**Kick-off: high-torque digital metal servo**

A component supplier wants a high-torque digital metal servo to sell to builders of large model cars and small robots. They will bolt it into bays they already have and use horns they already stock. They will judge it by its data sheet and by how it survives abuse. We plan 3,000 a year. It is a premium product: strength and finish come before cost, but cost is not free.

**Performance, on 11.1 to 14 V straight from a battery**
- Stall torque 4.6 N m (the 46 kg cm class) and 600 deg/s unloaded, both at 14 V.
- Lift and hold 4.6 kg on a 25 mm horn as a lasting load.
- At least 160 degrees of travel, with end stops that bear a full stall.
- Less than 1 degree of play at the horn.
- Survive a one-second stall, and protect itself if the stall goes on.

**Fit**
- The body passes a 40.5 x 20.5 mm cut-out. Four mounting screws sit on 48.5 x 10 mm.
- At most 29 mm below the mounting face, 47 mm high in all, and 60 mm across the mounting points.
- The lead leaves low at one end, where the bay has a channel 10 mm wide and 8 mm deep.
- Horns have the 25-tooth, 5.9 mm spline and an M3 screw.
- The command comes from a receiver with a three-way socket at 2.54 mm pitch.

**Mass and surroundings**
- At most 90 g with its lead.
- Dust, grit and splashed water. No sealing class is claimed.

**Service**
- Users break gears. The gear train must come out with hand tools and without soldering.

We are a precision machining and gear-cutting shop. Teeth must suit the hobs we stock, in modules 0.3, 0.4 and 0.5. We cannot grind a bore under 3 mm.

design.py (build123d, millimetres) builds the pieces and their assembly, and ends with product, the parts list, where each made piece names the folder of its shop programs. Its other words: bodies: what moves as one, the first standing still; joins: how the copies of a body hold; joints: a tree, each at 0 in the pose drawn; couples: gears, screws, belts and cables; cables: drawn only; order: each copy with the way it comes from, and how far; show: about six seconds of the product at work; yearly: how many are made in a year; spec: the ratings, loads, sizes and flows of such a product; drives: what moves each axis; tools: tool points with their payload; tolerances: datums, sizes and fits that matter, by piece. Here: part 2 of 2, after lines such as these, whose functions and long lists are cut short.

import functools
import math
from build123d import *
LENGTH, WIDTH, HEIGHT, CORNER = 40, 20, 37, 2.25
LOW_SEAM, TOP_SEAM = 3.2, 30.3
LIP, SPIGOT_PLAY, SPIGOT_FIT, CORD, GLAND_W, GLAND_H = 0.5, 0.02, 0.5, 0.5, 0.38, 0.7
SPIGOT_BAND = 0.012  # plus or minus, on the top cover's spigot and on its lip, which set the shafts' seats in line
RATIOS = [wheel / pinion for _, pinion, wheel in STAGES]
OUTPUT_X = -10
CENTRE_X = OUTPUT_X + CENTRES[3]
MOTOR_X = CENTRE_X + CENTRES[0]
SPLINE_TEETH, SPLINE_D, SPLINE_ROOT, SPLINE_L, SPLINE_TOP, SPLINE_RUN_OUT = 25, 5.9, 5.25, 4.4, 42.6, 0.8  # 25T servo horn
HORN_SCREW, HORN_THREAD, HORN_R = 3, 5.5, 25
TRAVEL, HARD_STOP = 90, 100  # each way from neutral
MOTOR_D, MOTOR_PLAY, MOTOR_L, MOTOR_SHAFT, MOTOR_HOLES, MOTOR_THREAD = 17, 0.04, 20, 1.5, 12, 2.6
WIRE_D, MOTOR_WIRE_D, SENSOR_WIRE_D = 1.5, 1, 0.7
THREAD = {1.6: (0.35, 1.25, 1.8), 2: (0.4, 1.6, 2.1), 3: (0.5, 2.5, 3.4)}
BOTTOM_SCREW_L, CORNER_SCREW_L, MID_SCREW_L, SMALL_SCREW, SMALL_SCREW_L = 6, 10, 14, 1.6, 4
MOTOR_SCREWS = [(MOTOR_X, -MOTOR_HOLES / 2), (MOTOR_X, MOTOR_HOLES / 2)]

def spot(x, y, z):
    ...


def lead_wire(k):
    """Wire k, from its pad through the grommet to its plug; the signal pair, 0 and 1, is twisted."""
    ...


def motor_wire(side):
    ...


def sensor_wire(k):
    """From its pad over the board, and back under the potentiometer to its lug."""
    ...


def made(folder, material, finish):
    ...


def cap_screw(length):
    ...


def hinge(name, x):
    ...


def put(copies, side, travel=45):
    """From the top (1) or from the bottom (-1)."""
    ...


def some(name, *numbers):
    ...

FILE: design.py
def register(inset):
    """The four sides of the top seam's lip or spigot, held closer than the rest."""
    x, y, z = LENGTH / 2 - inset, WIDTH / 2 - inset, TOP_SEAM - SPIGOT_FIT / 2
    return {"features": [{"at": [*side, z], "place": SPIGOT_BAND} for side in ((x, 0), (-x, 0), (0, y), (0, -y))]}


ALLOY, ANODISED = "aluminium 6061-T6", "black anodised"
GEAR_STEEL, CASE_STEEL = "alloy steel 42CrMo4", "case-hardening steel 16MnCr5"
# Motor and potentiometer are makers' specials for servos; their sizes and the winding are assumed
MOTOR = "coreless brushed DC motor 17 x 20, 14 V, 1.4 A lasting, 21000 rpm, 2.3 ohm, 6.3 mNm/A, stall 38 mNm at 6.1 A"
SENSOR = "rotary position potentiometer 5 kohm, 10 mm, 240 deg, shaft with a split tang"
BEARING = "ball bearing MR106, 6 x 10 x 2.5, radial play MC5"

product = {
    "name": "Standard-size 12 V coreless digital servo, 46 kg cm",
    "yearly": 3000,
    "pieces": {
        "Middle case": made("middle_case", ALLOY, ANODISED),
        "Top cover": made("top_cover", "aluminium 7075-T6", ANODISED),  # its stop shoulders bear 297 MPa at stall
        "Bottom cover": made("bottom_cover", ALLOY, ANODISED),
        "Grommet": made("grommet", "rubber NBR", "black rubber"),
        "Insulator": made("insulator", "PET", "white plastic"),
        "Motor pinion": made("motor_pinion", "brass C360", "brass"),
        "Gear 1 wheel": made("wheel_1", GEAR_STEEL, "steel"),
        "Gear 1 pinion": made("pinion_1", CASE_STEEL, "blackened steel"),
        "Gear 2 wheel": made("wheel_2", GEAR_STEEL, "steel"),
        "Gear 2 pinion": made("pinion_2", CASE_STEEL, "blackened steel"),
        "Gear 3 wheel": made("wheel_3", CASE_STEEL, "steel"),
        "Gear 3 pinion": made("pinion_3", CASE_STEEL, "blackened steel"),
        "Output gear": made("output_gear", CASE_STEEL, "nickel"),
        "Centre shaft": made("centre_shaft", "bearing steel 100Cr6", "steel"),
        "Far shaft": made("far_shaft", "bearing steel 100Cr6", "steel"),
        "Stop pin": made("stop_pin", "bearing steel 100Cr6", "steel"),
        "Centre bush": made("centre_bush", GEAR_STEEL, "steel"),
        "Far bush": made("far_bush", GEAR_STEEL, "steel"),
        "Board": made("board", "FR4", "green plastic"),
        "Bottom screw": cap_screw(BOTTOM_SCREW_L),
        "Corner screw": cap_screw(CORNER_SCREW_L),
        "Mid screw": cap_screw(MID_SCREW_L),
        "Pan screw": {"bought": "ISO7045 M1.6x4"},  # set with thread lock
        "Thrust shim": {"bought": "ISO7089 M1.6"},
        "Case ring": {"bought": "O-ring 34 x 0.5 NBR 70", "material": "rubber NBR", "finish": "black rubber"},
        "Shaft ring": {"bought": "O-ring 6 x 0.5 NBR 70", "material": "rubber NBR", "finish": "black rubber"},
        "Bearing inner ring": {"bought": BEARING, "material": "bearing steel 100Cr6", "finish": "steel", "grams": 0.2},
        "Bearing outer ring": {"bought": BEARING, "material": "bearing steel 100Cr6", "finish": "steel", "grams": 0.4},
        "Motor can": {"bought": MOTOR, "material": "steel", "finish": "zinc steel", "grams": 17.3,
                      "threads": [{"male": False, "d": SMALL_SCREW, "pitch": THREAD[SMALL_SCREW][0], "from": [0, y, 0], "to": [0, y, -MOTOR_THREAD]} for _, y in MOTOR_SCREWS]},
        "Motor rotor": {"bought": MOTOR, "material": "steel", "finish": "copper", "grams": 3.2},
        "Potentiometer body": {"bought": SENSOR, "material": "PBT-GF30", "finish": "black plastic", "grams": 0.8},
        "Potentiometer shaft": {"bought": SENSOR, "material": "PBT-GF30", "finish": "dark grey plastic", "grams": 0.3},
        "Signal plug": {"bought": "JR receiver plug, 3 ways at 2.54 mm, with crimp contacts", "material": "PA6", "finish": "black plastic", "grams": 0.3},
        "Power plug": {"bought": "XT30U-M power plug, 2 ways, 500 V, 15 A lasting, with solder cups", "material": "PA6", "finish": "red plastic", "grams": 0.9},
    },
    "bodies": {
        "case": ["Middle case-1"],
        "output": ["Output gear-1", "Stop pin-1", "Bearing outer ring-1", "Bearing inner ring-2", "Potentiometer shaft-1"],
        "gear 3": ["Gear 3 wheel-1", "Gear 3 pinion-1"],
        "gear 2": ["Gear 2 wheel-1", "Gear 2 pinion-1"],
        "gear 1": ["Gear 1 wheel-1", "Gear 1 pinion-1"],
        "rotor": ["Motor rotor-1", "Motor pinion-1"],
    },
    "joins": [
        ["Motor pinion-1", "Motor rotor-1", "press"],
        *[[f"Gear {n} pinion-1", f"Gear {n} wheel-1", "press"] for n in (1, 2, 3)],
        ["Stop pin-1", "Output gear-1", "press"],
        ["Bearing outer ring-1", "Output gear-1", "press"],
        ["Bearing outer ring-2", "Top cover-1", "press"],
        ["Centre bush-1", "Middle case-1", "press"],
        ["Centre bush-2", "Top cover-1", "press"],
        ["Far bush-1", "Top cover-1", "press"],
        ["Centre shaft-1", "Centre bush-1", "press"],
        ["Far shaft-1", "Middle case-1", "press"],
        ["Insulator-1", "Bottom cover-1", "glue"],
    ],
    "joints": [
        {**hinge("output", OUTPUT_X), "range": [-TRAVEL, TRAVEL]},  # the controller's range; the pin meets the cover at HARD_STOP
        hinge("gear 3", CENTRE_X), hinge("gear 2", MOTOR_X), hinge("gear 1", CENTRE_X), hinge("rotor", MOTOR_X),
    ],
    "couples": [
        {"follows": "gear 3", "drive": "output", "ratio": -RATIOS[3], "between": ["Gear 3 pinion-1", "Output gear-1"]},
        {"follows": "gear 2", "drive": "gear 3", "ratio": -RATIOS[2], "between": ["Gear 2 pinion-1", "Gear 3 wheel-1"]},
        {"follows": "gear 1", "drive": "gear 2", "ratio": -RATIOS[1], "between": ["Gear 1 pinion-1", "Gear 2 wheel-1"]},
        {"follows": "rotor", "drive": "gear 1", "ratio": -RATIOS[0], "between": ["Motor pinion-1", "Gear 1 wheel-1"]},
    ],
    # Lead, fuses and bridge add 0.2 ohm: 5.6 A x 6.3 mNm/A x 207 x 0.63 = 4.6 N m at stall, and 1.15 N m at the lasting 1.4 A; 21000 rpm / 207 = 600 deg/s
    "drives": [{"joint": "output", "by": ["Motor can-1", "Motor rotor-1"], "rated": 1.15, "peak": 4.6, "speed": 600, "brake": False}],
    "tools": [{"on": "Output gear-1", "at": spot(OUTPUT_X - HORN_R, 0, SPLINE_TOP), "payload_kg": 4.6}],
    # Battery rail: 11.1 to 14 V, 1.4 A lasting, 5.6 A at stall, 11 A for some milliseconds in a reversal; power plug (15 A lasting),
    # red and black wire (22 AWG), board J2, fuse F1 and surge diode D5, which stays off on a full four-cell pack (16.8 V)
    # and also blows the fuse if the battery is reversed.
    # Motor: the bridge Q1 to Q4 (30 V, 35 A) on the gate driver U3, with its dead time in hardware; pads M1, two wires (24 AWG).
    # Overload: the controller reads the current at the shunt R5, through the amplifier U4, and folds it back to 1.4 A after a second, and further as its heat sensor warms.
    # Its program is not part of this design; should it not fold back, the resettable fuse F2 (2 A) in the motor's line opens before a winding stalled on the full supply is at 155 C.
    # The winding loses 4.5 W while it lifts the lasting load, and at most 1.8 W (0.9 A) while it holds it; case and mount take the heat.
    # Logic rail: 5 V, 20 mA, from the board's regulator U2; it feeds the controller U1, the amplifier U4 and the potentiometer.
    # Potentiometer: pads RV1, three wires (ground, wiper, 5 V), into the controller's converter.
    # Command: 1520 us at 330 Hz from the receiver; signal plug, orange and brown wire, board J1.
    # There is no brake, fan or stop button: pulling the power plug cuts the drive.
    "cables": [
        *[{"d": WIRE_D, "finish": f"{colour} plastic", "through": lead_wire(k)} for k, colour in enumerate(("#f59218", "#5e2a26", "black", "#c8101e"))],
        *[{"d": MOTOR_WIRE_D, "finish": f"{colour} plastic", "through": motor_wire(side)} for side, colour in ((-1, "black"), (1, "red"))],
        *[{"d": SENSOR_WIRE_D, "finish": f"{colour} plastic", "through": sensor_wire(k)} for k, colour in enumerate(("black", "white", "red"))],
    ],
    # The potentiometer goes in with its wires on. All nine wires are soldered to the board outside the case; board and grommet
    # then go in, and the motor's terminals are soldered last. The motor shaft is backed while its pinion is pressed on, and the can
    # goes in with heat paste. The tang is set along the case before the output gear goes on, and gears and shafts take
    # MoS2 lithium grease, NLGI 2; the steps list only the pieces
    "order": [
        {"put": ["Middle case-1"]},
        put(["Centre bush-1"], 1),
        put(["Centre shaft-1", "Far shaft-1"], 1),
        {"group": "motor", "steps": [{"put": ["Motor can-1", "Motor rotor-1"]}, put(["Motor pinion-1"], 1, 10)]},
        put(["@motor"], -1),
        put(some("Pan screw", 1, 2), 1),
        put(["Potentiometer body-1", "Potentiometer shaft-1"], -1),
        put(some("Pan screw", 3, 4), -1),
        put(["Board-1"], -1),
        put(some("Pan screw", 5, 6), -1),
        put(["Grommet-1"], -1),
        put(["Case ring-1"], -1),
        {"group": "bottom", "steps": [{"put": ["Bottom cover-1"]}, put(["Insulator-1"], 1, 10)]},
        put(["@bottom"], -1),
        put(some("Bottom screw", 1, 2, 3, 4), -1),
        {"group": "gear 1", "steps": [{"put": ["Gear 1 wheel-1"]}, put(["Gear 1 pinion-1"], 1, 10)]},
        put(["@gear 1"], 1),
        put(["Thrust shim-1"], 1),
        {"group": "gear 2", "steps": [{"put": ["Gear 2 wheel-1"]}, put(["Gear 2 pinion-1"], 1, 10)]},
        put(["@gear 2"], 1),
        {"group": "output", "steps": [{"put": ["Output gear-1"]}, put(["Stop pin-1"], 1, 20), put(["Bearing outer ring-1", "Bearing inner ring-1"], -1, 10)]},
        put(["@output"], 1),
        {"group": "gear 3", "steps": [{"put": ["Gear 3 wheel-1"]}, put(["Gear 3 pinion-1"], -1, 10)]},
        put(["@gear 3"], 1),
        {"group": "top", "steps": [{"put": ["Top cover-1"]}, put(["Centre bush-2", "Far bush-1"], -1, 15), put(["Shaft ring-1"], -1, 15),
                                   put(["Bearing outer ring-2", "Bearing inner ring-2"], -1, 15), put(["Case ring-2"], -1, 10)]},
        put(["@top"], 1),
        put(some("Corner screw", 1, 2, 3, 4) + some("Mid screw", 1, 2), 1),
        {"put": ["Signal plug-1", "Power plug-1"], "from": [0, -1, 0], "travel": 15},
    ],
    "show": [
        {"move": {"output": TRAVEL}, "seconds": 1.2},
        {"move": {"output": -TRAVEL}, "seconds": 2},
        {"move": {"output": 45}, "seconds": 1.2},
        {"move": {"output": -30}, "seconds": 0.9},
        {"move": {"output": 0}, "seconds": 0.7},
    ],
    "tolerances": {"Middle case": register(LIP), "Top cover": register(LIP + SPIGOT_PLAY)},
    "spec": {"grams": 73, "volts": 14, "loads": [{"joint": "output", "newton_metres": 4.6}], "mates": [["Output gear-1", "M3"]]},
}
